Fruit growers and grounds crews have to keep rough grass short under low branches and on banks. A ride-on machine does not fit there, and walking behind a mower is tiring and unsafe. They need a four-wheeled, battery-powered mowing robot that one person steers by radio from a distance.

It works on rutted ground, in dew, dust and light rain. It throws its clippings out to the right, turns on the spot between trunks, and has its battery changed by hand in the field. It stops by itself if it loses the radio link or tips over. It has to work with the 48 V chargers and the 2.4 GHz handsets that the buyers already own.

The maker is a small sheet-metal and welding shop. It pays for jigs but not for press or mould tools, and its tumbler takes only small pieces, so large edges are deburred by hand.

| Need | Target or limit |
|---|---|
| Yearly volume | 150 |
| Length, width, height, all fitted | at most 1,200 x 1,200 x 500 mm |
| Mass ready to work | at most 135 kg |
| Battery, lifted by one person | at most 25 kg |
| Cutting width | at least 700 mm |
| Cutter speed | 3,500 rpm |
| Cutting height, set by radio | 20 to 90 mm or more |
| Travel speed | at least 7 km/h |
| Slope | 20 degrees |
| Running time | 2 h at a mean draw of 1,200 W |
| Unevenness that each wheel follows | at least 35 mm |
| Humps passed at the lowest cut | 40 mm |
| Cutting stops after a stop signal | within 3 s |
| Sealing | IP54 |
| Build cost | at most 6,500 euros |
| Tooling, in all | at most 10,000 euros |

---

**What the slope and the ruts ask**

1. **Loads.** At the limit of 135 kg each wheel carries 135 x 9.81 / 4 = 331 N, and I allow three times that on a bump. A 20 degree slope takes 135 x 9.81 x sin 20 = 453 N of thrust. In a turn on the spot a tyre scrubs sideways with about 0.8 x 331 = 265 N.

2. **Steering by wheel speed.** Turning on the spot with steered wheels means swinging all four, each in a circle of nearly 290 mm, with four more actuators. Driving the left and right wheels at different speeds needs none of that, at the price of scuffed turf. With a 714 mm wheelbase and an 878 mm track, the turn takes 265 x 714 / 878 = 215 N a wheel, or 29 N m at a 136 mm radius. The slope takes 453 x 0.136 / 4 = 15.4 N m. One bought 350 W gearmotor, rated at 19 N m with a 50 N m peak, covers both and serves all four corners.

3. **Sprung arms.** A rigid frame lifts a wheel in every rut, and a rocking axle puts no spring between the ground and the battery. Each wheel therefore hangs on its own arm, with its pivot 220 mm nearer the middle than the axle. A swing of 5.5 degrees down and 5 up gives 40 mm of wheel travel. The spring is compressed 18.4 mm at rest: 18 N/mm x 18.4 = 331 N, or 242 N at the wheel. Four carry 99 kg besides about 29 kg of arms and wheels; the preload ring makes up the rest.

4. **Arm plates.** The arm is a welded box, but only its outer plate reaches the gearmotor. The side force acts 129 mm beyond the end of the box, on a neck 49 mm wide: 265 x 129 / (49 x 8² / 6) = 65 MPa, plus about 30 MPa of shear from twist. At 3 mm, like the inner plate, the bending alone would be 465 MPa and yield, so this plate is 8 mm S355. The wheel load 60 mm outside it, the threefold bump and fatigue have yet to be added.

**Cutting wider than one blade should**

5. **Two blades.** One 700 mm blade at 3,500 rpm has a tip speed of 128 m/s. Two of 406 mm run at 74 m/s. Their shafts stand 416 mm apart, one 134 mm behind the other, so the tips clear by 10 mm while the swaths overlap by 12 mm. Together they cut 800 mm. Each sits on its own 1,000 W motor, without belts.

6. **A deck that gives way.** A deck tied firmly to its lift would raise the machine on a hump. This one hangs by open hangers on two crank pins, and the ground can push it up 56 mm at the lowest cut. Skids with 45 mm ramps start the rise.

7. **One actuator.** Four synchronised actuators would each need control and money. One 1,500 N screw actuator turns a cross tube with two 60 mm cranks through 48.6 degrees each side of level, which gives 90 mm. The deck weighs about 24 kg, so the actuator needs 233 x 90 / 100 = 210 N. Its screw holds the height without power.

8. **Guiding.** Four 16 mm hardened posts keep the deck level, each in two ball bushes. Climbing a hump takes about 300 N, or 75 N a post. Acting 265 mm below the upper bush, with 37 mm between bushes, that loads the lower one with 540 N of its 774 N; the blow at travel speed is still to be worked out.

**A heavy battery in a low machine**

9. **Pack behind electronics.** Stacked, the 150 mm electronics box and the 99 mm pack would reach about 540 mm, over the height limit. The pack therefore lies behind the box and slides out rearward on low-friction tape, so nobody lifts it over the shell. Sixteen 3.2 V, 50 Ah cells hold 2,560 Wh.

10. **Latch and plug.** A ring-pull plunger locks the pack, and two dock pins locate it. The plug's contacts float, so they carry current and no weight. The case is aluminium, for the sake of the lifting limit.

11. **Stopping.** All drivers hang on one enable line, which runs through the power button, a stop button and a tilt switch. Losing the radio link drops it too. With the power button alone, a bystander would find no red stop on the machine. A latching one with a 40 mm head therefore sits beside it on the rear panel, its two poles in series with the power button's. There it is reached from behind, clear of the chute, and lies 69 mm ahead of the tail's ends, where branches hardly touch it. A blade holds about 540 J; braked with 2.7 N m it stops in 2 x 540 / (2.7 x 367) = 1.1 s.

12. **Current.** The drivers' peaks add up to 2 x 50 + 2 x 60 = 220 A. The pack's management unit takes 300 A for 10 s and the contactor 250 A. The 175 A fuse is for the steady load.

**Steel without tools**

13. **Frame.** Rails of 30 x 40 x 2 mm box tube see at most 331 x 357 mm = 118 N m at rest. Three times that gives 126 MPa, against 235, before twist from the wheels, 122 mm outside the rails' centre lines, and weld fatigue, which I must still calculate.

14. **Shell.** Moulds for a body a metre long would exceed the whole tooling sum. The shell is therefore flat facets of 1.2 mm DC01, cut, folded and welded.

**How the pieces are made**

- Frame tubes, deck ribs and stop bars: sawn; the tubes are drilled where they take pivots or rivet nuts, the side rails in a jig.
- Shell, deck, arms, levers and battery case: laser cut, many of them folded. Small pieces are tumbled; the large visible blanks have their edges broken 0.3 mm with a brush.
- Pins, hubs, feet and guide tubes: turned. The guide tubes are bored after welding, which would pull a finished bore.
- Blades: C45, formed soft, then hardened and tempered.
- Pack shoes and switch cover: sintered nylon, which needs no mould.
- Bought: gearmotors, cutter motors, shocks, wheels, actuator, cells, drivers, connectors, lamps and glands.

**Leads that move**

- Each wheel lead is gripped by a gland at its motor and one in the floor, and hangs between them in a drip loop. I estimate 258 mm in front and 204 mm at the rear.
- Each cutter lead flexes in a level loop above the deck, up to a clip under a cross tube.
- The aerials hang below the floor, where the steel shell is open.

**Assembly and service**

1. Weld and coat the frame; fit rivet nuts, glands and leads.
2. Fit ball bushes, lift tube, axle and actuator.
3. Build the deck on the bench, offer it up from below, then fit the posts' stop washers and the crank pins.
4. Fit arms with gearmotors and shocks, then hubs and wheels, and clamp on the chute.
5. Lower in the electronics tray and connect it.
6. Drop the shell over the frame; its notches are open below for this.
7. Fit the rear panel, plunger, hatch and pack.

For service, six screws free the hatch, two hand knobs the chute, and one bolt each blade.

**Check against the brief**

- Volume: served by jigs and laser cutting; no press or mould tools.
- Size: met, 1,060 x 1,011 x 443 mm over lamps, chute and hatch screws. Lamps, tyres, fenders and chute exceed my own nominal 1,050 x 937 mm.
- Mass: to be weighed. I estimate about 120 kg, within the limit but 10 kg over my own aim of 110.
- Battery: to be weighed, estimated at 22 kg.
- Cutting width: met, 800 mm.
- Cutter speed: met by the motors' rating of 3,500 rpm.
- Cutting height: met, 10 to 100 mm.
- Travel speed: met, pi x 0.272 x 157 / 60 = 2.24 m/s, or 8 km/h.
- Slope: to be tested. Of the rated 19 N m, 3.6 are left for rolling drag at the mass limit, and grip on wet grass is open.
- Running time: 2,560 / 1,200 = 2.1 h, with almost no reserve for ageing: a 6% loss uses it up. It needs larger cells, or the buyer's word that new cells count; to be tested.
- Wheel travel: met, 40 mm at all four.
- Humps: the room is there, but a hump beside the skids meets the upright skirt, which needs ramps there too; to be tested.
- Stopping: to be tested.
- IP54: to be tested.
- Cost and tooling: not costed; quotes must show both. Folded sheet, a single lift actuator and one gearmotor type serve them.
- Chargers and handsets: not shown. The pack needs 16 x 3.65 = 58.4 V and a plug adapter, which isn't in the model; the buyers must name their chargers and radio protocol.

Weak spots that stay open:

- The tyres run outside the cut and leave strips of 69 and 99 mm for the next pass, which the buyer has yet to judge.
- Sliding sideways by about 6 degrees on a bank uses up the blades' overlap; the shafts need more stagger at the same distance apart, which narrows the cut a little.
- The rear wheel leads bend to about 40 mm at full bump, which is tight for a cable 11 mm thick; they need a wider loop.
- The stop button is only 201 mm above the ground, so one has to stoop behind the mower to press it. A second one must go on top.

design.py (build123d, millimetres) builds the pieces and their assembly, and ends with product, the parts list, where each made piece names the folder of its shop programs. Its other words: bodies: what moves as one, the first standing still; joins: how the copies of a body hold; joints: a tree, each at 0 in the pose drawn; stops: copies that meet at the end of a range; loops: pins that close a linkage; followers: pushed along until they touch; rolls: how it runs on the floor; springs: their two ends; cables: drawn only; order: each copy with the way it comes from, and how far; show: about six seconds of the product at work; along: threaded on before the wire is fixed; bends: pressed aside as the other moves; yearly: how many are made in a year; spec: the ratings, loads, sizes and flows of such a product; drives: what moves each axis. Part 1 of 4:

FILE: design.py
"""Four-wheel, skid-steered battery mower: x forward, y to the left, z up, the origin on the floor between the wheels."""
import math
from functools import cache

from build123d import *


# Shell: sizes over the outer faces
SHEET = 1.2
SHELL_BEND, RELIEF = 2, 0.6  # inside radius; corner relief
EDGE_BREAK, SHORTEST_BREAK = 0.3, 8  # of the cut edges that a hand meets; reliefs and pilot holes are too short for it
HALF_WIDTH = 333
ROOF_Z = 421
SILL_Z = 246  # lower edge of the sides
NOSE_CREASE_X, NOSE_X, NOSE_Y, NOSE_TOP_Z, NOSE_LOW_Z = 430, 519, 212, 390, 262
CHEEK_X, CHIN_Z = 486, 218  # where the nose meets the sides
ARCH = [(432, SILL_Z), (460, 239), (CHEEK_X, CHIN_Z)]  # wheel arch ahead of the rail
TAIL_CREASE_X, TAIL_X, TAIL_Y, TAIL_TOP_Z, TAIL_LOW_Z = -366, -530, 274, 407, 282
PANEL_X, PANEL_Y, PANEL_LOW_Z, PANEL_SILL_Y = -436, 181, 149, 224
ROOF_HOLE = (-311, 279, 5)
SIDE_HOLES_X, SIDE_HOLES_Z, SIDE_HOLE_D = (-70, 73), (343, 394), 5.5
SIDE_PLUG = (33, 348, 30)
SHELL_SCREWS_X, SHELL_SCREW_Z = (-407, -251, -97, 97, 251), 257
PIVOT_NOTCH, SHOCK_NOTCH, AXLE_NOTCH = (44, 275), (28, 297), (25, 264)  # width, top
FENDER_LOW_Z = 346
# x at the root (end toward the middle, end toward the nose or tail), x at the tip (the same), y at the tip, z at the root, z at the tip, height of the lip
FRONT_FENDER = ((208, 485.5), (276, 457), 450, 401, 392, 25)
REAR_FENDER = ((-119, -529.5), (-276, -485), 490, 406, 394, 18)
FENDER_GROMMET, FENDER_HOLE = (-473, 420, 35), (-474, 466, 20)
HATCH_X, HATCH_Y, HATCH_BEVEL, HATCH_TOP_Z = (16, 414), 321, 14.7, 437
HATCH_SCREWS = [(x, y) for x in (40, 390) for y in (-296, 0, 296)]
SEAL_WIDTH, SEAL_T, SEAL_GAP = 10, 20, 14  # the foam is squeezed by 30% on the box, and by 26% on the roof
BAY_Y, BAY_Z, BAY_NOTCH_Y, BAY_RUNNER = 156, (270, 391), (33, 54), (107, 260)
PANEL_SCREW = (171, 258)
METER, METER_AT = (63, 33), (51, 201)
BUTTON_D, BUTTON_AT = 22, (-67, 201)
STOP_HEAD, STOP_AT, STOP_LABEL = 40, (-17, 201), (60, 31, 0.3)  # the label's outside, hole and thickness
LAMP_LENGTH, LAMP_WIDTH, LAMP_BASE, LAMP_PITCH = 118, 32, 4, 106
FRONT_LAMP, REAR_LAMP = (313, 293), (303, 344)  # y, z

# Frame
RAIL_W, RAIL_H, TUBE_WALL, TUBE_CORNER, CROSS_W = 30, 40, 2, 3, 20  # widths
RAIL_Z = 251
RAIL_TOP = RAIL_Z + RAIL_H / 2
RAIL_OUT = HALF_WIDTH - SHEET
RAIL_IN = RAIL_OUT - RAIL_W
RAIL_X = -PANEL_X - SHEET
RIVET_NUT_D, RIVET_NUT_HEAD, RIVET_NUT_LENGTH, RIVET_NUT_THREAD = 7, 9, 8.5, 5.5  # M5, its length once set
FLOOR_Y, FLOOR_TOP = 308, RAIL_TOP + SHEET

# Suspension
PIVOT_X, PIVOT_Z, PIVOT_D = 137, RAIL_Z, 25
AXLE_X, AXLE_Z = 357, 136
ARM_IN, ARM_INNER_T, ARM_GAP, ARM_OUTER_T, STRAP_T = 337, 3, 35, 8, 3  # the outer plate alone carries the wheel beyond the box
ARM_MID = ARM_IN + ARM_INNER_T + ARM_GAP / 2
ARM_FACE = ARM_IN + ARM_INNER_T + ARM_GAP  # the gearmotor bolts to this face
ARM_OUT = ARM_FACE + ARM_OUTER_T
ARM_EYE_R, ARM_END_R, BOSS_D, BOSS_SPIGOT = 21, 46, 36, 34
# The arm's outline, outward and upward from its pivot
ARM_AXLE = (AXLE_X - PIVOT_X, AXLE_Z - PIVOT_Z)
ARM_BACK = [(113, -10), (132, -28), (160, -72)]
ARM_BELLY = [(101, -48), (143, -123), (156, -146)]
ARM_INNER_END = (160, -100)
ARM_DROOP, ARM_BUMP = 5.5, 5  # degrees
PIVOT_BUSH, LIFT_BUSH = (25, 28, 16.5, 35, 1.5), (16, 18, 17, 24, 1)  # bore, outside, length, flange, its thickness
PIVOT_END = ARM_OUT + PIVOT_BUSH[4] + 0.6  # the end play takes up the thickness tolerance of the plates
CAP_D, CAP_T, CAP_SCREW_PITCH, CAP_THREAD = 32, 3, 13, 12
SHOCK_X, STUD_D, STUD_THREAD, EYE_D, EYE_W, SHOCK_BUSH_BORE = 319, 16, 13, 12, 20, 8.2
SHOCK_Z = RAIL_TOP + STUD_D / 2
SHOCK_FOOT = (140, -84)  # on the arm
SPRING_D, SPRING_WIRE, SPRING_TURNS, SPRING_TOP, SPRING_FOOT = 30, 4, 9, 31, 16
TOWER = (70, 36, 32, 4)  # foot, top, height, thickness
STUD_NOTCH = (26, 300)  # in the floor: length and inner y

# Wheels: heights along the axle count from the gearmotor's face
MOTOR_OFFSET, MOTOR_DIP, MOTOR_D, MOTOR_LENGTH, MOTOR_CAP, GEAR_DEPTH = 58, 6, 94, 68, 16, 28
GEAR_PILOT, GEAR_PILOT_H, GEAR_PCD = 40, 8, 68
SHAFT_D, KEY_W, KEY_LENGTH, KEY_SEAT, KEY_TOP = 20, 6, 25, 6.5, 12.8  # DIN 6885
WHEEL_MID, RIM_T, RIM_D, RIM_PCD = 64, 2, 128, 72
HUB_FOOT, HUB_D, HUB_FLANGE, HUB_FLANGE_T, HUB_PILOT, HUB_CAP_T = 14, 36, 86, 10, 42, 6
TYRE_D, TYRE_W, TREAD_DEPTH, TREAD_PITCHES, WALL_RIBS = 272, 90, 4, 34, (102, 106)
VALVE_R, VALVE_ANGLE = 39, 225

# Deck, at its highest cut
DECK_Z, DECK_LOW_Z, DECK_T, DECK_X, DECK_R, DECK_FLANK = 200, 94, 2, 270, 214, 49
DECK_END, DECK_BEND = (22, -212), 3  # centre of the right end and of its blade; inside radius
LEFT_END, LEFT_CORNER_Y = (-112, 182), 285  # the blades cut 800 wide, overlap by 12 and keep 10 between their tips
EAVE_ANGLE, EAVE_FOLD, EAVE_SLOPE = 133, 164, 58  # the top folds down under the rear left arm: bearing and distance from the left end's centre, slope
RIB_T, RIB_H, LEFT_RIB_X, POST_PAD = 3, 40, -256, (50, 44, 6)
SKID_W, SKID_T, SKID_SOLE, SKID_RISE, SKID_RAMP, SKID_TOP = 50, 3, 20, 45, 35, 165
FRONT_SKID_Y, REAR_SKIDS = 120, (70, 290)  # the rear ones along the wall from its right corner
OUTLET_W, OUTLET_Z = 176, 144
CHUTE_FLANGE_ANGLE, CHUTE_FLANGE_Z, KNOB_ANGLE, KNOB_Z, KNOB_NUT = 39, 168, 34, 128, (14, 7)
CHUTE_ROOT, CHUTE_MOUTH, CHUTE_BOW = ((-73, 121), (-400, 158)), ((-96, -494), (106, -507)), (10, -521)
CHUTE_SLOPE, CHUTE_HOLES = 15, [(14, 105), (34, 111)]  # in the front cheek: from the mouth, height
BLADE_R, BLADE_W, BLADE_T, CUT_Z, BLADE_CRANK, BLADE_PILOT = 203, 50, 3, 100, 10, 14  # the skirt ends 6 below the edges, all round but for the outlet
CUTTER_D, CUTTER_Z, CUTTER_PCD, CUTTER_EAR, RING_T = 110, (147, 223), 132, 6, 8
RING_R = CUTTER_PCD / 2 + 10
BLADE_HUB_Z, BLADE_HUB_FLANGE, BLADE_HUB_T, BLADE_PIN_PITCH = CUT_Z + BLADE_CRANK + BLADE_T, 60, 8, 48

# Lift
LIFT_TRAVEL, OVERTRAVEL = 90, 5  # the deck is free to go this far above the upper end switch
POSTS_X, POST_D, POST_FOOT_D, POST_SOCKET = (-108, 166), 16, 25, 20
GUIDE_D, GUIDE_LENGTH, BALL_BUSH = 35, 82, (28, 37)  # for two LM16UU
CLIP_D, CLIP_T, CLIP_SLOT, CLIP_EDGE = 29.4, 1.2, 1.3, 2.6  # DIN 472, 28 x 1.2
POST_Y = RAIL_IN - GUIDE_D / 2
GUIDE_Z = RAIL_Z - RAIL_H / 2
LIFT_X, LIFT_TUBE_D, AXLE_HOLE, END_THREAD = -39, 22, 16.5, 18
LIFT_AXLE_LENGTH = 2 * RAIL_OUT - 0.6
CRANK, CRANK_T, CRANK_Y, CRANK_PIN_D, LEVER_EYE_R = 60, 8, 268, 10, 18
HANGER_T, HANGER_RIM, HANGER_WINDOW_X, STOP_BAR_T, CRANK_SHOULDER = 5, 10, (-13, 30), 8, 16
LEVER_T, FORK_GAP, FORK_HOLE, ACTUATOR_Y, LUG_FOOT = 4, 20.6, 6.3, 236, 28
ACTUATOR_SHUT, STROKE, ACTUATOR_TILT = 205, 100, 4  # between its pins; degrees
CRANK_NOTCH, LEVER_SLOT = (92, 261), (-45, 122)  # in the floor: length and inner y; middle and length

# Battery
RUNNER_T, RUNNER_X, RUNNER_Y, RUNNER_H, TAPE_T = 3, (-458, 38), (108, 151.5), 24, 2
TAPE_Y, GUIDE_TAPE, TOP_GUIDE, PACK_PLAY = 128, (486, 15, 1.5), (20, 3), 1  # the play is at each side and on top
PACK_X, PACK_LENGTH, PACK_WIDTH, PACK_HEIGHT, LID_LIP = -441, 478, 292, 99, 20
PACK_T, PACK_END_T, FOAM_T, FOAM_GAP, GASKET_W = 2, 6, 6, 4, 15  # gaskets are squeezed by a third
PACK_Z, PACK_WALL = FLOOR_TOP + RUNNER_T + TAPE_T, PACK_HEIGHT - FOAM_GAP
CELL, CELL_ROWS, TERMINAL_PITCH, LINK_T, FILM = (48, 140, 80), 8, 100, 2, 0.5
TERMINAL_H, TERMINAL_THREAD, CELL_LINER, CELL_PAD, PAD_GAP = 4, 8, (50, FOAM_T), (50, 10), 7  # width and free thickness of the foam
CLAMP_X, CLAMP_FLANGE = 24, 12
CELL_X, CELL_Z, STACK = CLAMP_X + PAD_GAP, PACK_T + FILM, CELL_ROWS * (CELL[0] + FILM) - FILM
HANDLE, HANDLE_Z, BAIL_Z, BAIL_Y, BAIL_DROP = (114, 43), 57, 56, 47, 46  # heights above the pack's underside
HANDLE_SCREWS, HANDLE_RIVET = [(-45, 16), (0, 16), (45, 16), (-32, -15), (32, -15)], (-13, -13)
GAUGE, GAUGE_AT = (60, 30), (-105, 52)
LID_SCREW_Y, LID_SCREW_Z = 73, 88
PLUG_Z, PLUG_PITCH, SOCKET_X = 45, 76, PACK_X + PACK_LENGTH + 22
PLUG_NOSE, PLUG_FLOAT, PLUG_FLANGE_T = (49, 21, 11), 1.5, 4
SHOE, SHOE_RAMP, SHOE_TAPER, SHOE_SCREWS_Z = (36, 72, 18), 10, 8, (42, 62)  # width, height, length
DOCK_D, DOCK_LENGTH, DOCK_Z, DOCK_GAP, DOCK_SEAL = 10, 14, 22, 2, (118, 58, 12, 30)  # the pack can go DOCK_GAP past its latch
FUSE, BMS = (48, 30, 30, [(-92, 50)]), (76, 72, 30, [(92, 48)])  # length, width, height, y and z inside the front plate
VENT_D, VENT_HOLE, PACK_VENT = 12, 5, (-80, 72)
PLUNGER_AT, PLUNGER_D, PLUNGER_PIN, PLUNGER_PULL, PLUNGER_NUT = (-444.05, -TAPE_Y), 10, 6, 6, (15, 7)
BAY_FRAME_T, BAY_FRAME_Y, BAY_FRAME_TOP = 3, (153, 200), 408

# Electrics, in a sealed box under the hatch
BOX_X, BOX_Y, BAY_WALL_T, BOX_RIM, BOX_RIM_T = (SOCKET_X, 371), 200, 3, 12, 2
BOX_LENGTH, BOX_MID, BOX_TOP = BOX_X[1] - BOX_X[0], sum(BOX_X) / 2, HATCH_TOP_Z - SHEET - SEAL_GAP
BOX_VENT = (0, 390)  # y, z
ROOF_OPENING = (BOX_LENGTH + 8, 560)
CUTTER_GLAND, FRONT_WHEEL_GLAND, REAR_WHEEL_GLAND, PANEL_GLAND = (100, 60), (343, 174), (-356, 228), (-400, -172)  # in the floor
CUTTER_LEAD_D, LOOP_X, LOOP_FREE = 12, 225, (100, 70)  # each cutter's lead: the front of its loop, and from there to where it leaves the deck and the frame
P_CLIP_W, P_CLIP_R, P_CLIP_TABS, P_CLIP_REACH = 12, 8, 1.6, 16  # DIN 3016; the reach is from the lead to the screw
LEAD_SKEW = 20  # the lead runs through its clip slanted toward the middle, which widens its loop and leaves room for the bend under its gland
WHEEL_LEAD_D, DRIP_SAG, DRIP_BEND = 11, 5, 45  # each wheel's lead: its loop hangs so far below the motor's gland and inboard of the floor's; the legs of its bend
BAY_GLAND_Y, BAY_GLANDS_Z, LAMP_GLAND, AERIAL_GLAND = 178, (333, 368, 403), (150, 385), (190, 348)  # in the box's walls
GLAND_D, MOTOR_GLAND_D = 16, 20
GLAND_SIZES = {GLAND_D: (19, 23, 10, 8, 22, 5), MOTOR_GLAND_D: (25, 27, 13, 9, 26, 6)}  # across flats, height, bore, thread; flats and height of the nut
AERIALS, AERIAL_D, AERIAL_THREAD, AERIAL_LENGTH = [(352, 0), (-400, -215)], 8, 8, 110  # they hang below the steel, ahead of the deck and behind it
SADDLES_X, SADDLE_Y, SADDLE = (-200, -140), 182, (32, 16)
COVER_Y, COVER_Z, COVER_T, COVER_POST, COVER_POSTS = 112, (168, 224), 1.6, 40, [(-96, 184), (96, 208)]  # over the backs of the meter and the two buttons
TRAY, TRAY_T = (BOX_LENGTH - 2 * BOX_RIM - 6, 2 * BOX_Y - 2 * BOX_RIM - 6), 6
TRAY_TOP = FLOOR_TOP + TRAY_T
TRAY_STUDS = [(x, side * y) for x, y in ((86, 93), (250, 172), (344, 72)) for side in (-1, 1)]
# length, width, height, places
WHEEL_DRIVER = (120, 76, 38, [(150, -146), (150, 146)])
CUTTER_DRIVER = (104, 62, 35, [(290, -121), (290, 121)])
CONVERTER = (56, 58, 30, [(290, 58)])
RECEIVER = (36, 26, 14, [(190, -90)])
CONTROL_FUSE = (30, 16, 20, [(148, -58)])
DELAY_RELAY = (44, 24, 30, [(213, -58)])
TILT_SWITCH = (30, 22, 20, [(190, 93)])
CONTACTOR = (44, 42, 58, [(168, -18)])
FUSE_BLOCK = (100, 36, 30, [(178, 27)])
BUS_BAR = (100, 24, 24, [(182, 66)])
EAR, EAR_T = 12, 3  # a unit's mounting ears
BOARD, BOARD_HOLES, BOARD_AT, BOARD_T = (80, 110), (72, 102), (290, -31), 1.6
BOARD_Z = FLOOR_TOP + 16
BOARD_PLUGS = {"supply": (-14, 46), "lift": (-31, 22), "radio": (-12, -47), "drives": [(-33, -26), (-33, -6)], "lamps": [(33, y) for y in (8, 19, -3, 30)],
               "coil": (21.5, 14), "tilt": (-10, 0), "stop": (-10, -9)}

CLEAR = {3: 3.4, 4: 4.5, 5: 5.5, 6: 6.6, 8: 9, 10: 11}
PITCH = {3: 0.5, 4: 0.7, 5: 0.8, 6: 1, 8: 1.25, 10: 1.5}
SIDES = (-1, 1)  # right, left
CORNERS = [(1, -1), (1, 1), (-1, -1), (-1, 1)]  # front right, front left, rear right, rear left
ON = (Align.CENTER, Align.CENTER, Align.MIN)
UNDER = (Align.CENTER, Align.CENTER, Align.MAX)
FLIP = Rot(180, 0, 0)


def polar(radius, degrees, about=(0, 0)):
    return (about[0] + radius * math.cos(math.radians(degrees)), about[1] + radius * math.sin(math.radians(degrees)))


def between(x, a, b):
    """The height at x of the line through a and b."""
    return a[1] + (b[1] - a[1]) * (x - a[0]) / (b[0] - a[0])


def tangent(point, radius, turn, about=(0, 0)):
    """Where a line from the point touches the circle."""
    dx, dy = point[0] - about[0], point[1] - about[1]
    return polar(radius, math.degrees(math.atan2(dy, dx) + turn * math.acos(radius / math.hypot(dx, dy))), about)


def shock_length(lift):
    """Between its eyes, with the arm raised by so many degrees."""
    foot = polar(math.hypot(*SHOCK_FOOT), math.degrees(math.atan2(SHOCK_FOOT[1], SHOCK_FOOT[0])) + lift)
    return math.dist(foot, (SHOCK_X - PIVOT_X, SHOCK_Z - PIVOT_Z))


SHOCK = shock_length(0)
SHOCK_IN, SHOCK_OUT = SHOCK - shock_length(ARM_BUMP), shock_length(-ARM_DROOP) - SHOCK
CRANK_SWING = math.degrees(math.asin(LIFT_TRAVEL / 2 / CRANK))  # to each side of level, so that the pins stay over the deck's middle
CRANK_PIN = polar(CRANK, CRANK_SWING, (LIFT_X, RAIL_Z))
LEVER, LEVER_ANGLE = CRANK * STROKE / LIFT_TRAVEL, 90 + CRANK_SWING + ACTUATOR_TILT
LEVER_PIN = polar(LEVER, LEVER_ANGLE, (LIFT_X, RAIL_Z))
ANCHOR = polar(STROKE + ACTUATOR_SHUT, ACTUATOR_TILT, LEVER_PIN)
POST_FOOT = GUIDE_Z - DECK_Z - OVERTRAVEL
POST_Z, POST_LENGTH = DECK_Z + POST_FOOT - POST_SOCKET, POST_SOCKET + OVERTRAVEL + GUIDE_LENGTH + LIFT_TRAVEL
DECK_DROP = LIFT_TRAVEL + CLIP_EDGE + CLIP_SLOT - CLIP_T  # until the washers on the posts meet the upper circlips
LIFT_TUBE_LENGTH = 2 * (RAIL_IN - LIFT_BUSH[4] - 0.8)
CROSS_X = (CROSS_W / 2 - RAIL_X, -PIVOT_X, PIVOT_X, RAIL_X - CROSS_W / 2)
LEAD_LINE = (CUTTER_GLAND, polar(1, -LEAD_SKEW, CUTTER_GLAND))
CLIP_SCREW_Y = between(CROSS_X[2], *LEAD_LINE) - P_CLIP_REACH / math.cos(math.radians(LEAD_SKEW))


# ---------------------------------------------------------------- Folded sheet

def sides_of(corners):
    return list(zip(corners, corners[1:] + corners[:1]))


def normal_of(corners):
    return sum((a.cross(b) for a, b in sides_of(corners)), Vector()).normalized()


def side_on(a, b, corners):
    """The side of a facet on which a-b lies, if there is one."""
    for c, d in sides_of(corners):
        way = (d - c).normalized()
        if all((p - c).cross(way).length < 0.01 for p in (a, b)) and 0 < ((a + b) / 2 - c).dot(way) < (d - c).length:
            return c, d


def folded(facets, outside, thickness=SHEET, radius=SHELL_BEND, seams=(), against=None, gap=0.05, relief=0):
    """Sheet whose outer skin is the given facets; the first one looks toward `outside`, and each later one is bent from
    the first earlier one that it meets. Other edges that meet a facet, one of `seams` or the plane `against` stand back
    to make an open corner for the weld. Each bend ends `relief` short of its corners."""
    facets, seams = ([[Vector(p) for p in f] for f in group] for group in (facets, seams))
    if normal_of(facets[0]).dot(Vector(outside)) < 0:
        facets[0].reverse()
    folds = []
    for k, facet in enumerate(facets[1:], 1):
        parent, (a, b), (c, d) = next((j, side, met) for j in range(k) for side in sides_of(facet) if (met := side_on(*side, facets[j])))
        if (b - a).dot(d - c) > 0:
            facet.reverse()
        folds.append((parent, k))

    plates, trimmed = [], {}
    for k, facet in enumerate(facets):
        n, lines = normal_of(facet), []
        for a, b in sides_of(facet):
            inward, back, neighbour = n.cross((b - a).normalized()), 0, None
            for j, other in enumerate(facets + seams):
                if j != k and (met := side_on(a, b, other)):
                    onward = normal_of(other).cross((met[1] - met[0]).normalized())
                    lead, convex = math.tan(math.radians(inward.get_angle(-onward)) / 2), onward.dot(n) < 0
                    neighbour = j
                    back = (radius + thickness * convex) * lead if (j, k) in folds or (k, j) in folds else thickness * convex * lead + gap
                    break
            if against and all(abs(against.to_local_coords(p).Z) < 0.01 for p in (a, b)):
                back = (thickness * max(0, n.dot(against.z_dir)) + gap) / inward.dot(against.z_dir)
            lines.append((a + inward * back, (b - a).normalized(), inward, neighbour))
        corners = [p + way * ((q - p).dot(inward) / way.dot(inward)) for (p, way, _, _), (q, _, inward, _) in zip(lines[-1:] + lines, lines)]
        trimmed.update({(k, line[3]): side for line, side in zip(lines, sides_of(corners))})
        plates.append(Solid.extrude(Face(Wire.make_polygon(corners)), -n * thickness))

    for parent, child in folds:
        (a, b), n, m = trimmed[parent, child], normal_of(facets[parent]), normal_of(facets[child])
        way = (b - a).normalized()
        ends = sorted((p - a).dot(way) for p in trimmed[child, parent])
        a, b = a + way * (max(ends[0], 0) + relief), a + way * (min(ends[1], (b - a).length) - relief)
        convex = n.cross(m).dot(way) > 0
        axis = Axis(a - n * (radius + thickness), way) if convex else Axis(a + n * radius, -way)
        plates.append(Solid.revolve(Face(Wire.make_polygon([a, b, b - n * thickness, a - n * thickness])), n.get_angle(m), axis))
    return plates[0].fuse(*plates[1:]).clean()


def other_side(facet):
    return [(x, -y, z) for x, y, z in facet]


def box_facets(x, y, z, depth, flare=0):
    """A panel at height z over the spans x and y, and four flanges that reach `depth` below it."""
    top = [(x[0], y[0], z), (x[1], y[0], z), (x[1], y[1], z), (x[0], y[1], z)]
    low = [(px + i * flare, py + j * flare, z - depth) for (px, py, _), (i, j) in zip(top, ((-1, -1), (1, -1), (1, 1), (-1, 1)))]
    return [top] + [[top[k], top[k - 1], low[k - 1], low[k]] for k in (0, 2, 1, 3)]


def turned(profile):
    """A solid of revolution about z through (radius, height) corners."""
    return Solid.revolve(Face(Wire.make_polygon([(r, 0, z) for r, z in profile])), 360, Axis.Z)


def facing(origin, z_dir, x_dir=None):
    """The place whose z points along z_dir."""
    return Plane(origin, x_dir or ((0, 1, 0) if abs(Vector(z_dir).normalized().X) > 0.9 else (1, 0, 0)), z_dir).location


# ---------------------------------------------------------------- Shell

def nose_z(x):
    return between(x, (NOSE_CREASE_X, ROOF_Z), (NOSE_X, NOSE_TOP_Z))


def tail_z(x):
    return between(x, (TAIL_CREASE_X, ROOF_Z), (TAIL_X, TAIL_TOP_Z))


def both_sides(half):
    return half + other_side(half)[::-1]


KNEE_X = between(SILL_Z, (TAIL_LOW_Z, TAIL_X), (PANEL_LOW_Z, PANEL_X))
CHEEK_TOP, CHEEK_LOW = (CHEEK_X, HALF_WIDTH, nose_z(CHEEK_X)), (CHEEK_X, HALF_WIDTH, CHIN_Z)
NOSE_TOP, NOSE_LOW = (NOSE_X, NOSE_Y, NOSE_TOP_Z), (NOSE_X, NOSE_Y, NOSE_LOW_Z)
FRONT_CREASE, REAR_CREASE = (NOSE_CREASE_X, HALF_WIDTH, ROOF_Z), (TAIL_CREASE_X, HALF_WIDTH, ROOF_Z)
TAIL_TOP, TAIL_LOW = ([(TAIL_X, y, z) for y in (HALF_WIDTH, TAIL_Y)] for z in (TAIL_TOP_Z, TAIL_LOW_Z))
PANEL_TOP, PANEL_LOW, KNEE = (PANEL_X, PANEL_Y, tail_z(PANEL_X)), (PANEL_X, PANEL_Y, PANEL_LOW_Z), (KNEE_X, HALF_WIDTH, SILL_Z)
# The facets, of the left side where there are two
ROOF = both_sides([REAR_CREASE, FRONT_CREASE])
BONNET = both_sides([FRONT_CREASE, CHEEK_TOP, NOSE_TOP])
TAIL = both_sides([REAR_CREASE, *TAIL_TOP, PANEL_TOP])
FLANK = [REAR_CREASE, FRONT_CREASE, CHEEK_TOP, CHEEK_LOW, (ARCH[0][0], HALF_WIDTH, SILL_Z), KNEE, TAIL_LOW[0], TAIL_TOP[0]]
NOSE = both_sides([NOSE_TOP, NOSE_LOW])
CHEEK = [NOSE_TOP, CHEEK_TOP, CHEEK_LOW, NOSE_LOW]
CHIN = both_sides([NOSE_LOW, CHEEK_LOW])
LAMP_FACE = [*TAIL_TOP, *TAIL_LOW[::-1]]
HAUNCH = [TAIL_TOP[1], PANEL_TOP, PANEL_LOW, TAIL_LOW[1]]
SILL = [*TAIL_LOW, PANEL_LOW, (PANEL_X, PANEL_SILL_Y, PANEL_LOW_Z), KNEE]
SKIN = [ROOF, BONNET, TAIL, NOSE, CHIN] + [f for left in (FLANK, CHEEK, LAMP_FACE, HAUNCH, SILL) for f in (left, other_side(left))]
SKIN_FACES = [Face(Wire.make_polygon(facet)) for facet in SKIN]


def shell_sheet(facets, outside, covers=(), relief=0):
    """The facets in `covers` butt against the inside of this sheet; the others meet it corner to corner."""
    return folded(facets, outside, seams=[f for f in SKIN if f not in [*facets, *covers]], relief=relief)


def is_root(point):
    """It lies where the inner faces of two facets meet for their weld."""
    return sum(abs(face.distance_to(point) - SHEET) < 0.06 for face in SKIN_FACES) > 1


def break_edges(sheet, size, thickness=SHEET):
    """The cut edges on both faces, but for the roots of seams and corners, as the deburring brush leaves them; a size of 0 leaves the blank as it is cut."""
    if size:
        rims = sheet.faces().filter_by(lambda face: any(abs(edge.length - thickness) < 0.01 for edge in face.edges().filter_by(GeomType.LINE)))
        edges = [edge for rim in rims for edge in rim.edges() if edge.length > SHORTEST_BREAK and not is_root(edge @ 0.5)]
        middles = [edge @ 0.5 for edge in edges]
        chamfer([edge for edge, middle in zip(edges, middles) if sum((other - middle).length < size for other in middles) == 1], size)


def front_lamp(side):
    y, z = FRONT_LAMP
    x = between(y, (NOSE_Y, NOSE_X), (HALF_WIDTH, CHEEK_X))
    return facing((x, side * y, z), (HALF_WIDTH - NOSE_Y, side * (NOSE_X - CHEEK_X), 0), (0, 0, 1))


def rear_lamp(side):
    return facing((TAIL_X, side * REAR_LAMP[0], REAR_LAMP[1]), (-1, 0, 0), (0, 0, 1))


@cache
def lamp_holes():
    """Pilots for a lamp's two screws, and the hole for its lead."""
    with BuildSketch(mode=Mode.PRIVATE) as holes:
        with GridLocations(LAMP_PITCH, 0, 2, 1):
            Circle(1.1)
        Circle(4)
    return holes.sketch


def make_roof(edge=EDGE_BREAK):
    with BuildPart() as roof:
        add(shell_sheet([ROOF, BONNET, TAIL, FLANK, other_side(FLANK)], (0, 0, 1), [SILL, other_side(SILL)]))
        with BuildSketch(Plane.XZ):  # through both sides: the notches are open below, so that the shell drops over the frame
            notches = [(end * x, size) for end in SIDES for x, size in ((PIVOT_X, PIVOT_NOTCH), (SHOCK_X, SHOCK_NOTCH))]
            for x, (width, top) in notches + [(LIFT_X, AXLE_NOTCH)]:
                with Locations((x, top - 50)):
                    SlotOverall(100, width, rotation=90)
            with Locations([(x, SHELL_SCREW_Z) for x in SHELL_SCREWS_X]):
                Circle(CLEAR[6] / 2)
            with BuildLine():
                ThreePointArc(*ARCH)
                Polyline(ARCH[0], (ARCH[0][0], CHIN_Z), ARCH[2])
            make_face()
        extrude(amount=HALF_WIDTH + 1, both=True, mode=Mode.SUBTRACT)
        with BuildSketch(Plane.XZ.offset(HALF_WIDTH)):  # right side only
            with Locations([(x, z) for x in SIDE_HOLES_X for z in SIDE_HOLES_Z]):
                Circle(SIDE_HOLE_D / 2)
            with Locations(SIDE_PLUG[:2]):
                Circle(SIDE_PLUG[2] / 2)
        extrude(amount=-SHEET, mode=Mode.SUBTRACT)
        with BuildSketch(Plane.XY.offset(ROOF_Z)):
            with Locations((BOX_MID, 0)):
                RectangleRounded(*ROOF_OPENING, 15)  # the electrics box stands through it, and a hand reaches the actuator
            with Locations([(ROOF_HOLE[0], side * ROOF_HOLE[1]) for side in SIDES]):
                Circle(ROOF_HOLE[2] / 2)
        extrude(amount=-SHEET, mode=Mode.SUBTRACT)
        break_edges(roof, edge)
        with Locations([(x, y, ROOF_Z) for x, y in HATCH_SCREWS]):
            Hole(STANDOFF[6] / 2, SHEET)  # left sharp for the standoffs to clinch in
    return roof.part


def make_nose(edge=EDGE_BREAK):
    with BuildPart() as nose:
        add(shell_sheet([NOSE, CHEEK, other_side(CHEEK)], (1, 0, 0), relief=RELIEF))
        for side in SIDES:
            extrude(front_lamp(side) * lamp_holes(), -SHEET, mode=Mode.SUBTRACT)
        break_edges(nose, edge)
    return nose.part


def make_chin(edge=EDGE_BREAK):
    with BuildPart() as chin:
        add(shell_sheet([CHIN], (1, 0, -1)))
        break_edges(chin, edge)
    return chin.part


def make_tail_corner_left(edge=EDGE_BREAK):
    with BuildPart() as corner:
        add(shell_sheet([HAUNCH, LAMP_FACE], (-1, -1, 0), relief=RELIEF))
        extrude(rear_lamp(1) * lamp_holes(), -SHEET, mode=Mode.SUBTRACT)
        break_edges(corner, edge)
    return corner.part


def mirrored(piece):
    with BuildPart() as image:
        add(mirror(piece, Plane.XZ, mode=Mode.PRIVATE))
    return image.part


def make_tail_corner_right(edge=EDGE_BREAK):
    return mirrored(make_tail_corner_left(edge))


def make_tail_sill():
    with BuildPart() as sill:
        add(shell_sheet([SILL], (-1, 0, -1)))
    return sill.part


def sill_turned_over():
    """The same flat piece serves the right side, turned about the line where its middle plane crosses the machine's."""
    slope = Vector(PANEL_X - TAIL_X, 0, PANEL_LOW_Z - TAIL_LOW_Z).normalized()
    middle = facing(Vector(TAIL_X, 0, TAIL_LOW_Z) + slope.cross(Vector(0, 1, 0)) * SHEET / 2, slope)
    return middle * Rot(0, 0, 180) * middle.inverse()


def fender(root_x, tip_x, tip_y, root_z, tip_z, lip):
    root, tip = [(x, HALF_WIDTH, root_z) for x in root_x], [(x, tip_y, tip_z) for x in tip_x]
    root_low, tip_low = [(x, HALF_WIDTH, FENDER_LOW_Z) for x in root_x], [(x, tip_y, tip_z - lip) for x in tip_x]
    ends = [[root[k], tip[k], tip_low[k], root_low[k]] for k in (0, 1)]
    return folded([root + tip[::-1], tip + tip_low[::-1], *ends], (0, 0, 1), against=Plane((0, HALF_WIDTH, 0), z_dir=(0, 1, 0)), relief=RELIEF)


def on_rear_fender(x, y):
    _, _, tip_y, root_z, tip_z, _ = REAR_FENDER
    return facing((x, y, between(abs(y), (HALF_WIDTH, root_z), (tip_y, tip_z))), (0, math.copysign(root_z - tip_z, y), tip_y - HALF_WIDTH))


def make_front_fender_left(edge=EDGE_BREAK):
    with BuildPart() as wing:
        add(fender(*FRONT_FENDER))
        break_edges(wing, edge)
    return wing.part


def make_front_fender_right(edge=EDGE_BREAK):
    return mirrored(make_front_fender_left(edge))


def make_rear_fender_left(edge=EDGE_BREAK):
    with BuildPart() as wing:
        add(fender(*REAR_FENDER))
        for x, y, d in (FENDER_GROMMET, FENDER_HOLE):
            with Locations(on_rear_fender(x, y)):
                Hole(d / 2, 2 * SHEET)
        break_edges(wing, edge)
    return wing.part


def make_rear_fender_right(edge=EDGE_BREAK):
    return mirrored(make_rear_fender_left(edge))


def make_hatch(edge=EDGE_BREAK):
    with BuildPart() as hatch:
        y = HATCH_Y - HATCH_BEVEL
        add(folded(box_facets((HATCH_X[0] + HATCH_BEVEL, HATCH_X[1] - HATCH_BEVEL), (-y, y), HATCH_TOP_Z, HATCH_BEVEL, HATCH_BEVEL), (0, 0, 1), gap=0.1, relief=RELIEF))
        break_edges(hatch, edge)
        with Locations([(x, y, HATCH_TOP_Z) for x, y in HATCH_SCREWS]):
            Hole(CLEAR[6] / 2, SHEET)
    return hatch.part


def flat_ring(length, width, band, thickness):
    """A rectangular band of those outer sizes, on z = 0."""
    with BuildPart(mode=Mode.PRIVATE) as ring:
        with BuildSketch():
            RectangleRounded(length, width, 3)
            RectangleRounded(length - 2 * band, width - 2 * band, 3, mode=Mode.SUBTRACT)
        extrude(amount=thickness)
    return ring.part


def make_hatch_seal():
    return flat_ring(BOX_LENGTH - 2, 2 * BOX_Y - 2, SEAL_WIDTH, SEAL_T)


def make_roof_seal():
    """Keeps the rain on the roof out of its opening"""
    return flat_ring(ROOF_OPENING[0] + 2 * SEAL_WIDTH, ROOF_OPENING[1] + 2 * SEAL_WIDTH, SEAL_WIDTH, SEAL_T)


def make_rear_panel(edge=EDGE_BREAK):
    """In its own plane: x across the machine, y up."""
    top = tail_z(PANEL_X) - SHEET - 0.5
    with BuildPart() as panel:
        with BuildSketch() as outline:
            half = [(PANEL_Y - 0.5, PANEL_LOW_Z), (PANEL_Y - 0.5, top), (BAY_NOTCH_Y[0], top), (BAY_NOTCH_Y[1], BAY_Z[1]), (BAY_Y, BAY_Z[1]),
                    (BAY_Y, BAY_RUNNER[1]), (BAY_RUNNER[0], BAY_RUNNER[1]), (BAY_RUNNER[0], BAY_Z[0])]
            Polygon(*half, *[(-x, y) for x, y in half[::-1]], align=None)
            fillet(outline.vertices().filter_by(lambda v: abs(v.X) < PANEL_Y - 1), 3)
        extrude(amount=SHEET)
        break_edges(panel, edge)
        with BuildSketch():
            with Locations([(side * PANEL_SCREW[0], PANEL_SCREW[1]) for side in SIDES]):
                Circle(CLEAR[5] / 2)
            with Locations(METER_AT):
                Rectangle(METER[0] - 4, METER[1] - 4)
            with Locations(BUTTON_AT, STOP_AT):
                Circle(BUTTON_D / 2 + 0.15)
        extrude(amount=SHEET, mode=Mode.SUBTRACT)
    return panel.part


# ---------------------------------------------------------------- Frame

def box_tube(plane, width, length):
    with BuildSketch(plane, mode=Mode.PRIVATE) as section:
        RectangleRounded(width, RAIL_H, TUBE_CORNER)
        RectangleRounded(width - 2 * TUBE_WALL, RAIL_H - 2 * TUBE_WALL, TUBE_CORNER - TUBE_WALL, mode=Mode.SUBTRACT)
    return extrude(section.sketch, length / 2, both=True, mode=Mode.PRIVATE)


def make_side_rail_left():
    with BuildPart() as rail:
        add(box_tube(Plane.YZ, RAIL_W, 2 * RAIL_X))
        with Locations(facing((0, RAIL_W / 2, 0), (0, 1, 0))):
            with GridLocations(2 * PIVOT_X, 0, 2, 1):
                Hole(PIVOT_D / 2, RAIL_W)
            with Locations((LIFT_X, 0)):
                Hole(AXLE_HOLE / 2, RAIL_W)
            with Locations([(x, RAIL_Z - SHELL_SCREW_Z) for x in SHELL_SCREWS_X]):
                CounterSinkHole(RIVET_NUT_D / 2, RIVET_NUT_HEAD / 2, TUBE_WALL + 1, 90)
    return rail.part


def make_side_rail_right():
    return mirrored(make_side_rail_left())


def make_cross_member():
    with BuildPart() as member:
        add(box_tube(Plane.XZ, CROSS_W, 2 * RAIL_IN))
    return member.part


def make_rear_member():
    with BuildPart() as member:
        add(make_cross_member())
        with Locations([facing((-CROSS_W / 2, side * PANEL_SCREW[0], PANEL_SCREW[1] - RAIL_Z), (-1, 0, 0)) for side in SIDES]):
            CounterSinkHole(RIVET_NUT_D / 2, RIVET_NUT_HEAD / 2, TUBE_WALL + 1, 90)
    return member.part


def make_actuator_member():
    """It carries the actuator's lugs and, underneath, the clips of the cutters' leads"""
    with BuildPart() as member:
        add(make_cross_member())
        with Locations([Pos(0, side * CLIP_SCREW_Y, -RAIL_H / 2) * FLIP for side in SIDES]):
            CounterSinkHole(RIVET_NUT_D / 2, RIVET_NUT_HEAD / 2, TUBE_WALL + 1, 90)
    return member.part


def stub_profile():
    """z from the rail's outer face, outward."""
    shank, journal, collar, end = PIVOT_D / 2 - 0.075, PIVOT_D / 2 - 0.025, ARM_IN - PIVOT_BUSH[4] - RAIL_OUT, PIVOT_END - RAIL_OUT
    return [(shank - 0.4, 0.6 - RAIL_W), (shank, 1 - RAIL_W), (shank, 0), (18, 0), (18, collar), (journal, collar), (journal, end - 0.8), (journal - 0.8, end)]


def solid_profile(outside):
    return [(0, outside[0][1]), *outside, (0, outside[-1][1])]


def bored_profile(outside, bore, lead=0.5):
    low, high, r = outside[0][1], outside[-1][1], bore / 2
    return [(r, low + lead), (r + lead, low), *outside, (r + lead, high), (r, high - lead)]


def tapped(d, depth):
    """What drill and tap take out of a blind hole that starts at z = 0 and goes down."""
    core, drilled = (d - PITCH[d]) / 2, depth + 3 * PITCH[d]
    return turned([(0, 0), (d / 2, 0), (d / 2, -depth), (core, -depth), (core, -drilled), (0, -drilled - 0.6 * core)])


def make_pivot_stub():
    with BuildPart() as stub:
        add(turned(solid_profile(stub_profile())))
        with Locations((0, 0, PIVOT_END - RAIL_OUT)), GridLocations(CAP_SCREW_PITCH, 0, 2, 1):
            add(tapped(5, CAP_THREAD), mode=Mode.SUBTRACT)
    return stub.part


def stud_profile():
    """z from the shock's middle plane, outward. It lies across the whole rail, and its tail is welded over the inner wall"""
    r, journal, start, half = STUD_D / 2, EYE_D / 2 - 0.025, RAIL_IN - ARM_MID, EYE_W / 2 + 0.2
    return [(r - 0.5, start), (r, start + 0.5), (r, -half), (journal, -half), (journal, half - 0.5), (journal - 0.5, half)]


def make_shock_stud():
    with BuildPart() as stud:
        add(turned(solid_profile(stud_profile())))
        with Locations((0, 0, stud_profile()[-1][1])):
            add(tapped(6, STUD_THREAD), mode=Mode.SUBTRACT)
    return stud.part


def make_shock_tower():
    foot, top, height, thickness = TOWER
    with BuildPart() as tower:
        with BuildSketch() as outline:
            Polygon((-foot / 2, 0), (foot / 2, 0), (top / 2, height), (-top / 2, height), align=None)
            fillet(outline.vertices().group_by(Axis.Y)[-1], 6)
            SlotOverall(2 * STUD_D + 0.4, STUD_D + 0.4, rotation=90, mode=Mode.SUBTRACT)  # straddles the stud
        extrude(amount=thickness / 2, both=True)
    return tower.part


def lever_y(side):
    return ACTUATOR_Y + side * (FORK_GAP + LEVER_T) / 2


def both_places(*points):
    return [(x, side * y) for x, y in points for side in SIDES]


FLOOR_GLANDS = {GLAND_D: [PANEL_GLAND], MOTOR_GLAND_D: both_places(CUTTER_GLAND, FRONT_WHEEL_GLAND, REAR_WHEEL_GLAND)}
GLAND_PLAY = 0.15


def make_floor():
    with BuildPart() as floor:
        with BuildSketch(Plane.XY.offset(RAIL_TOP)):
            RectangleRounded(2 * RAIL_X, 2 * FLOOR_Y, 3)
            with Locations([(x, side * POST_Y) for x in POSTS_X for side in SIDES]):
                Circle(GUIDE_D / 2 + 0.3, mode=Mode.SUBTRACT)
            with GridLocations(0, 2 * FLOOR_Y, 1, 2):  # for the cranks and the hangers
                RectangleRounded(CRANK_NOTCH[0], 2 * (FLOOR_Y - CRANK_NOTCH[1]), 4, mode=Mode.SUBTRACT)
            with GridLocations(2 * SHOCK_X, 2 * FLOOR_Y, 2, 2):  # for the shock studs and their welds
                RectangleRounded(STUD_NOTCH[0], 2 * (FLOOR_Y - STUD_NOTCH[1]), 3, mode=Mode.SUBTRACT)
            with Locations([(LEVER_SLOT[0], lever_y(side)) for side in SIDES]):
                SlotOverall(LEVER_SLOT[1], LEVER_T + 6, mode=Mode.SUBTRACT)
            with Locations([(ANCHOR[0], lever_y(side)) for side in SIDES]):
                SlotCenterToCenter(LUG_FOOT, LEVER_T + 2, mode=Mode.SUBTRACT)
            for d, places in [*FLOOR_GLANDS.items(), (AERIAL_D, AERIALS)]:
                with Locations(places):
                    Circle(d / 2 + GLAND_PLAY, mode=Mode.SUBTRACT)
        extrude(amount=SHEET)
    return floor.part


# ---------------------------------------------------------------- Swing arms, drawn outward and upward from the pivot

ARM_TOP, ARM_UNDER = tangent(ARM_BACK[0], ARM_EYE_R, 1), tangent(ARM_BELLY[0], ARM_EYE_R, -1)

def make_arm_outer_plate():
    near, far = tangent(ARM_BACK[2], ARM_END_R, -1, ARM_AXLE), tangent(ARM_BELLY[2], ARM_END_R, 1, ARM_AXLE)
    with BuildPart() as plate:
        with BuildSketch() as outline:
            with BuildLine():
                Polyline(near, *ARM_BACK[::-1], ARM_TOP)
                ThreePointArc(ARM_TOP, (-ARM_EYE_R, 0), ARM_UNDER)
                Polyline(ARM_UNDER, ARM_BELLY[0], ARM_BELLY[2], far)
                ThreePointArc(far, polar(ARM_END_R, 0, ARM_AXLE), near)
            make_face()
            fillet(outline.vertices().filter_by(lambda v: 90 < v.X < 165), 5)
            Circle(BOSS_SPIGOT / 2 + 0.1, mode=Mode.SUBTRACT)
            with Locations(SHOCK_FOOT):
                Circle(4.2, mode=Mode.SUBTRACT)
            with Locations(ARM_AXLE):
                Circle(GEAR_PILOT / 2 + 0.15, mode=Mode.SUBTRACT)
                with PolarLocations(GEAR_PCD / 2, 4, 45 - MOTOR_DIP):
                    Circle(CLEAR[6] / 2, mode=Mode.SUBTRACT)
        extrude(amount=ARM_OUTER_T / 2, both=True)
    return plate.part


def make_arm_inner_plate():
    with BuildPart() as plate:
        with BuildSketch() as outline:
            with BuildLine():
                Polyline(ARM_UNDER, *ARM_BELLY[:2], ARM_INNER_END, *ARM_BACK[::-1], ARM_TOP)
                ThreePointArc(ARM_TOP, (-ARM_EYE_R, 0), ARM_UNDER)
            make_face()
            fillet(outline.vertices().filter_by(lambda v: v.X > 90), 5)
            Circle(BOSS_SPIGOT / 2 + 0.1, mode=Mode.SUBTRACT)
            with Locations(SHOCK_FOOT):
                Circle(4.2, mode=Mode.SUBTRACT)
        extrude(amount=ARM_INNER_T / 2, both=True)
    return plate.part


def strap(path, outside):
    return folded([[(*a, -ARM_GAP / 2), (*b, -ARM_GAP / 2), (*b, ARM_GAP / 2), (*a, ARM_GAP / 2)] for a, b in zip(path, path[1:])], outside, STRAP_T, 3)


def arm_back(hand):
    with BuildPart() as back:
        add(strap([ARM_TOP, *ARM_BACK[:2]], (0, 1, 0)))
        on_top = Vector(*ARM_BACK[0]) + (Vector(*ARM_TOP) - Vector(*ARM_BACK[0])).normalized() * 13
        with Locations(facing(on_top + Vector(0, 0, hand * (ARM_GAP / 2 - 7)), ARM_TOP, (0, 0, 1))):
            Hole(3, STRAP_T)  # near the inner plate
    return back.part


def make_arm_back_a():
    """Front right and rear left."""
    return arm_back(-1)


def make_arm_back_b():
    """Front left and rear right."""
    return arm_back(1)


def make_arm_belly():
    with BuildPart() as belly:
        add(strap([ARM_UNDER, ARM_BELLY[0], Vector(*ARM_BELLY[0]).add((Vector(*ARM_BELLY[1]) - Vector(*ARM_BELLY[0])) * 0.92).to_tuple()[:2]], (0, -1, 0)))
    return belly.part


def boss_profile():
    """z from the arm's inner face, outward."""
    spigot, r, step, end = BOSS_SPIGOT / 2, BOSS_D / 2, ARM_INNER_T + ARM_GAP, ARM_OUT - ARM_IN
    return [(spigot - 0.5, 0), (spigot, 0.5), (spigot, ARM_INNER_T), (r, ARM_INNER_T), (r, step), (spigot, step), (spigot, end - 0.5), (spigot - 0.5, end)]


def make_arm_boss():
    with BuildPart() as boss:
        add(turned(bored_profile(boss_profile(), PIVOT_BUSH[1])))
    return boss.part


def make_pivot_cap():
    with BuildPart() as cap:
        with BuildSketch():
            Circle(CAP_D / 2)
            with GridLocations(CAP_SCREW_PITCH, 0, 2, 1):
                Circle(CLEAR[5] / 2, mode=Mode.SUBTRACT)
        extrude(amount=CAP_T)
    return cap.part


def shock_bush_profile():
    """z from the shock's middle plane, outward"""
    r, shoulder = EYE_D / 2 - 0.025, EYE_W / 2 + 0.3
    return [(r - 0.5, 0.1), (r, 0.6), (r, shoulder), (8, shoulder), (8, ARM_GAP / 2 - 0.5), (7.5, ARM_GAP / 2)]


def make_shock_bush():
    with BuildPart() as bush:
        add(turned(bored_profile(shock_bush_profile(), SHOCK_BUSH_BORE, 0.3)))
    return bush.part


# The coil-over shock is bought: its top eye is the origin, and it hangs down z

def shock_eye(z):
    with BuildPart(mode=Mode.PRIVATE) as eye:
        with Locations(Location((0, 0, z), (90, 0, 0))):
            Cylinder(10, EYE_W)
        chamfer(eye.edges().filter_by(GeomType.CIRCLE), 1)
    return eye.part


PISTON_Z, PISTON_H = -48, 5


def make_shock_body():
    with BuildPart() as body:
        add(turned([(0, -7), (7, -7), (8, -12), (13, -15), (14, -17), (14, -24), (18, -24), (19, -25), (19, -SPRING_TOP), (10, -SPRING_TOP), (10, -72), (0, -72)]))
        with Locations((0, 0, -27)), PolarLocations(20, 14):
            Cylinder(2.4, 10, mode=Mode.SUBTRACT)  # notches of the preload ring
        add(shock_eye(0))
        Cylinder(EYE_D / 2, 2 * EYE_W, rotation=(90, 0, 0), mode=Mode.SUBTRACT)
        with Locations((0, 0, PISTON_Z + SHOCK_IN)):
            Cylinder(7.5, SHOCK_IN + PISTON_H + SHOCK_OUT, align=UNDER, mode=Mode.SUBTRACT)  # its ends stop the arm
            Cylinder(4.1, 60, align=UNDER, mode=Mode.SUBTRACT)
    return body.part


def make_shock_rod():
    seat, low = SPRING_FOOT - SHOCK, PISTON_Z - PISTON_H
    with BuildPart() as rod:
        add(turned([(0, PISTON_Z), (7.4, PISTON_Z), (7.4, low), (4, low), (4, seat + 3), (10, seat + 3), (10, seat), (15.5, seat), (15.5, seat - 2), (7, seat - 5), (7, seat - 9), (0, seat - 9)]))
        add(shock_eye(-SHOCK))
        with Locations((0, 0, -SHOCK)):
            Cylinder(EYE_D / 2, 2 * EYE_W, rotation=(90, 0, 0), mode=Mode.SUBTRACT)
    return rod.part


def make_shock_spring():
    height = SHOCK - SPRING_TOP - SPRING_FOOT - SPRING_WIRE
    with BuildPart() as spring:
        with BuildLine():
            coil = Helix(height / SPRING_TURNS, height, (SPRING_D - SPRING_WIRE) / 2, (0, 0, SPRING_FOOT - SHOCK + SPRING_WIRE / 2))
        with BuildSketch(Plane(coil @ 0, z_dir=coil % 0)):
            Circle(SPRING_WIRE / 2)
        sweep(is_frenet=True)
    return spring.part


# ---------------------------------------------------------------- Wheel drives: z along the axle, from the gearmotor's face outward

MOTOR_LEAD_X, MOTOR_LEAD_OUT = -8, 14
WHEEL_KEY_Z = 36
SHAFT_END = WHEEL_MID + RIM_T - 0.5
GEAR_SEAM, SEAM, MOTOR_BAND = 8, 0.8, 45


def unit_screw_head():
    """Of a screw that belongs to a bought unit."""
    with BuildPart(mode=Mode.PRIVATE) as head:
        add(turned([(0, 0), (3.5, 0), (3.5, 2.5), (3, 3), (0, 3)]))
        with BuildSketch(Plane.XY.offset(1)):
            RegularPolygon(1.5, 6, major_radius=False)
        extrude(amount=2, mode=Mode.SUBTRACT)
    return head.part


def make_gearmotor_case():
    screws = [polar(51, a) for a in (75, 285)] + [polar(43, a, (MOTOR_OFFSET, 0)) for a in (-80, -28, 28, 80)]
    bosses = screws + [polar(48, a) for a in (130, 180, 230)]  # the arm covers these
    with BuildPart() as case:
        with BuildSketch() as outline:  # the two-part gear case, with its screw bosses
            Circle(46)
            with Locations((MOTOR_OFFSET, 0)):
                Circle(42)
            with Locations((MOTOR_OFFSET / 2, 0)):
                Rectangle(MOTOR_OFFSET, 82)
            with Locations(bosses):
                Circle(6.5)
        extrude(amount=-GEAR_DEPTH)
        with BuildSketch(Plane.XY.offset(-GEAR_SEAM)):
            add(outline.sketch)
            add(offset(outline.sketch, -SEAM, mode=Mode.PRIVATE), mode=Mode.SUBTRACT)
        extrude(amount=-SEAM, mode=Mode.SUBTRACT)
        with Locations(screws):
            add(unit_screw_head())
        Cylinder(GEAR_PILOT / 2, GEAR_PILOT_H, align=ON)
        with Locations((MOTOR_OFFSET, 0, -GEAR_DEPTH)):
            r, end = MOTOR_D / 2, -MOTOR_LENGTH - MOTOR_CAP
            seams = [(r - depth, z - down) for z in (-4, 5 - MOTOR_LENGTH) for depth, down in ((0, 0), (SEAM, SEAM / 2), (0, SEAM))]  # of the flange and of the end cap
            add(turned([(0, 0), (r - 2, 0), (r, -2), *seams, (r, -MOTOR_LENGTH + 1), (r - 1, -MOTOR_LENGTH), (r - 6, -MOTOR_LENGTH), (r - 7, end + 3), (r - 10, end), (16, end), (14, end + 6), (0, end + 6)]))
            with Locations((0, 0, -MOTOR_LENGTH / 2 - 1)), PolarLocations(0, 4, MOTOR_BAND), PolarLocations(r, 11, 11, 68, endpoint=True):
                Box(8, 2.8, MOTOR_LENGTH - 18, mode=Mode.SUBTRACT)  # between the fins, with a plain band over each tie screw
            with Locations((0, 0, -MOTOR_LENGTH)), PolarLocations(r - 5, 4, MOTOR_BAND), Locations(FLIP):
                Cylinder(5, MOTOR_CAP, align=ON, mode=Mode.SUBTRACT)
                add(unit_screw_head())
        with Locations((MOTOR_LEAD_X, 0, -GEAR_DEPTH)):
            Cylinder(10, MOTOR_LEAD_OUT, align=UNDER)  # cable gland
        with Locations((0, 0, 10)):
            Cylinder(12.6, 32, align=UNDER, mode=Mode.SUBTRACT)
        with PolarLocations(GEAR_PCD / 2, 4, 45):
            Cylinder(3, 14, align=UNDER, mode=Mode.SUBTRACT)
    return case.part


def key_seat(z):
    return facing((KEY_SEAT, 0, z), (1, 0, 0), (0, 0, 1))


def keyed_shaft(shoulder, end, root, key_z, thread):
    """A motor's shaft along z with its key seat at +x and its tapped end."""
    way, r = math.copysign(1, end - shoulder), SHAFT_D / 2 - 0.01
    with BuildPart(mode=Mode.PRIVATE) as shaft:
        add(turned([(0, root), (12.5, root), (12.5, shoulder), (r, shoulder), (r, end - way), (r - 1, end), (0, end)]))
        with BuildSketch(Plane(key_seat(key_z))):
            SlotOverall(KEY_LENGTH, KEY_W)
        extrude(amount=KEY_W, mode=Mode.SUBTRACT)
        with Locations(facing((0, 0, end), (0, 0, way))):
            Cylinder(thread / 2, 22, align=UNDER, mode=Mode.SUBTRACT)
    return shaft.part


def make_gearmotor_shaft():
    return keyed_shaft(HUB_FOOT, SHAFT_END, -21.9, WHEEL_KEY_Z, 8)


def keyway(low, high):
    return Pos(KEY_TOP / 2, 0, (low + high) / 2) * Box(KEY_TOP, KEY_W, high - low, mode=Mode.PRIVATE)


def hub_profile():
    r, flange, pilot, face, end = HUB_D / 2, HUB_FLANGE / 2, HUB_PILOT / 2 - 0.05, WHEEL_MID - RIM_T, WHEEL_MID + RIM_T
    return [(r - 1, HUB_FOOT), (r, HUB_FOOT + 1), (r, face - HUB_FLANGE_T), (flange - 1, face - HUB_FLANGE_T), (flange, face - HUB_FLANGE_T + 1),
            (flange, face - 1), (flange - 1, face), (pilot, face), (pilot, end - 0.5), (pilot - 0.5, end)]


def make_wheel_hub():
    with BuildPart() as hub:
        add(turned(bored_profile(hub_profile(), SHAFT_D)))
        add(keyway(HUB_FOOT, WHEEL_MID + RIM_T), mode=Mode.SUBTRACT)
        with Locations((0, 0, WHEEL_MID - RIM_T)), PolarLocations(RIM_PCD / 2, 4):
            Hole(4, HUB_FLANGE_T)  # M8
    return hub.part


def hub_cap_profile():
    r = HUB_PILOT / 2 - 0.05
    return [(r - 0.3, 0), (r, 0.3), (r, HUB_CAP_T - 0.8), (r - 0.8, HUB_CAP_T)]


HUB_CAP_SINK = 18  # ISO 10642 M8


def make_hub_cap():
    with BuildPart() as cap:
        add(turned(solid_profile(hub_cap_profile())))
        with Locations((0, 0, HUB_CAP_T)):
            CounterSinkHole(CLEAR[8] / 2, HUB_CAP_SINK / 2, HUB_CAP_T, 90)
    return cap.part


def half_rim(valve_angle, valve_hole):
    """Half of the bought split rim; z from the wheel's middle plane."""
    r = RIM_D / 2
    with BuildPart(mode=Mode.PRIVATE) as rim:
        with BuildSketch(Plane.XZ) as section:
            Polygon((HUB_PILOT / 2, 0), (50, 0), (52, 27), (r - 1, 28), (r, 34), (r - 2, 34.3), (r - 2.7, 29.9), (50.1, 28.8), (48.1, RIM_T), (HUB_PILOT / 2, RIM_T), align=None)
            fillet(section.vertices().filter_by(lambda v: 45 < v.X < 55), 3)
        revolve(axis=Axis.Z)
        with Locations((0, 0, RIM_T)), PolarLocations(RIM_PCD / 2, 4):
            Hole(CLEAR[8] / 2, RIM_T)
        with Locations((*polar(VALVE_R, valve_angle), RIM_T)):
            Hole(valve_hole / 2, RIM_T)
    return rim.part


def make_inner_rim():
    return half_rim(-VALVE_ANGLE, 11)  # takes the valve's foot


def make_outer_rim():
    return half_rim(VALVE_ANGLE, 8)


def make_valve():
    with BuildPart() as valve:
        add(turned([(0, -RIM_T), (5.4, -RIM_T), (5.4, 0), (4, 0), (4, RIM_T), (5.5, RIM_T), (5.5, 4), (3, 6), (3, 18), (3.8, 19), (3.8, 27), (2.5, 27), (2.5, 24), (0, 24)]))
    return valve.part


def make_tyre():
    r, half, crown, pitch, row_angle = TYRE_D / 2 - TREAD_DEPTH, TYRE_W / 2 - 1, 66, 360 / TREAD_PITCHES, 10.8
    with BuildPart() as carcass:
        with BuildSketch(Plane.XZ):
            for wall, mode in ((0, Mode.ADD), (6, Mode.SUBTRACT)):  # the carcass with its tube, and the air inside
                bead, lip = (52.1 + wall, 25 - wall), (RIM_D / 2 + 1, 27 - wall)
                tread = [polar(crown - wall, angle, (r - crown, 0)) for angle in (-41, -21.6, 0, 21.6, 41)]
                with BuildLine():
                    for way in SIDES:
                        Line((bead[0], way * bead[1]), (lip[0], way * lip[1]))
                        ThreePointArc((lip[0], way * lip[1]), (96, way * (half - wall)), (tread[-1][0], way * tread[-1][1]))
                    Polyline(*tread)
                    Line(bead, (bead[0], -bead[1]))
                make_face(mode=mode)
            with Locations([(radius, way * half) for radius in WALL_RIBS for way in SIDES]):
                Rectangle(1.4, 3)
        revolve(axis=Axis.Z)
    with BuildPart() as block:  # of the diamond tread
        with BuildSketch(Plane.YZ.offset(crown - 3)):
            Polygon((0, -9.6), (8.6, -1.4), (8.6, 1.4), (0, 9.6), (-8.6, 1.4), (-8.6, -1.4), align=None)
        extrude(amount=TREAD_DEPTH + 2.6)
    with BuildPart() as lug:  # of the shoulder, which runs down on to the wall
        with BuildSketch(Plane.XZ):
            Polygon(*[polar(crown + out, angle, (r - crown, 0)) for out, angle in ((-3, 42), (-3, 23), (3.6, 23), (3.6, 33))], (120, half + 1), (111, half + 1.2), (110, half - 2), align=None)
        extrude(amount=9.5, both=True)
        with BuildSketch(Plane.YZ.offset(r / 2)):
            Polygon((0, 27), (9.4, 38), (9.4, TYRE_W), (-9.4, TYRE_W), (-9.4, 38), align=None)
        extrude(amount=r, mode=Mode.INTERSECT)
    blocks = [Rot(0, 0, (k + 0.25 + row % 2 / 2) * pitch) * Pos(r - crown) * Rot(0, row_angle * row, 0) * block.solid() for row in range(-2, 3) for k in range(TREAD_PITCHES)]
    lugs = [Rot(0, 0, (k + 0.75) * pitch) * side * lug.solid() for side in (Location(), FLIP) for k in range(TREAD_PITCHES)]
    return carcass.solid().fuse(*blocks, *lugs)


# ---------------------------------------------------------------- Deck

RIGHT_ARC = [polar(DECK_R, way * DECK_FLANK - 90, DECK_END) for way in (-1, 0, 1)]
REAR_CORNER, FRONT_CORNER = ((end * DECK_X, y + (DECK_X - end * x) * math.tan(math.radians(DECK_FLANK))) for end, (x, y) in zip(SIDES, RIGHT_ARC[::2]))
LEFT_ARC = [tangent((DECK_X, LEFT_CORNER_Y), DECK_R, 1, LEFT_END), polar(DECK_R, EAVE_ANGLE, LEFT_END), tangent(REAR_CORNER, DECK_R, -1, LEFT_END)]
REAR_WALL = (Vector(LEFT_ARC[2]) - Vector(LEFT_END)).normalized()  # the way it faces
EAVE_LEAD = math.tan(math.radians(EAVE_SLOPE / 2))
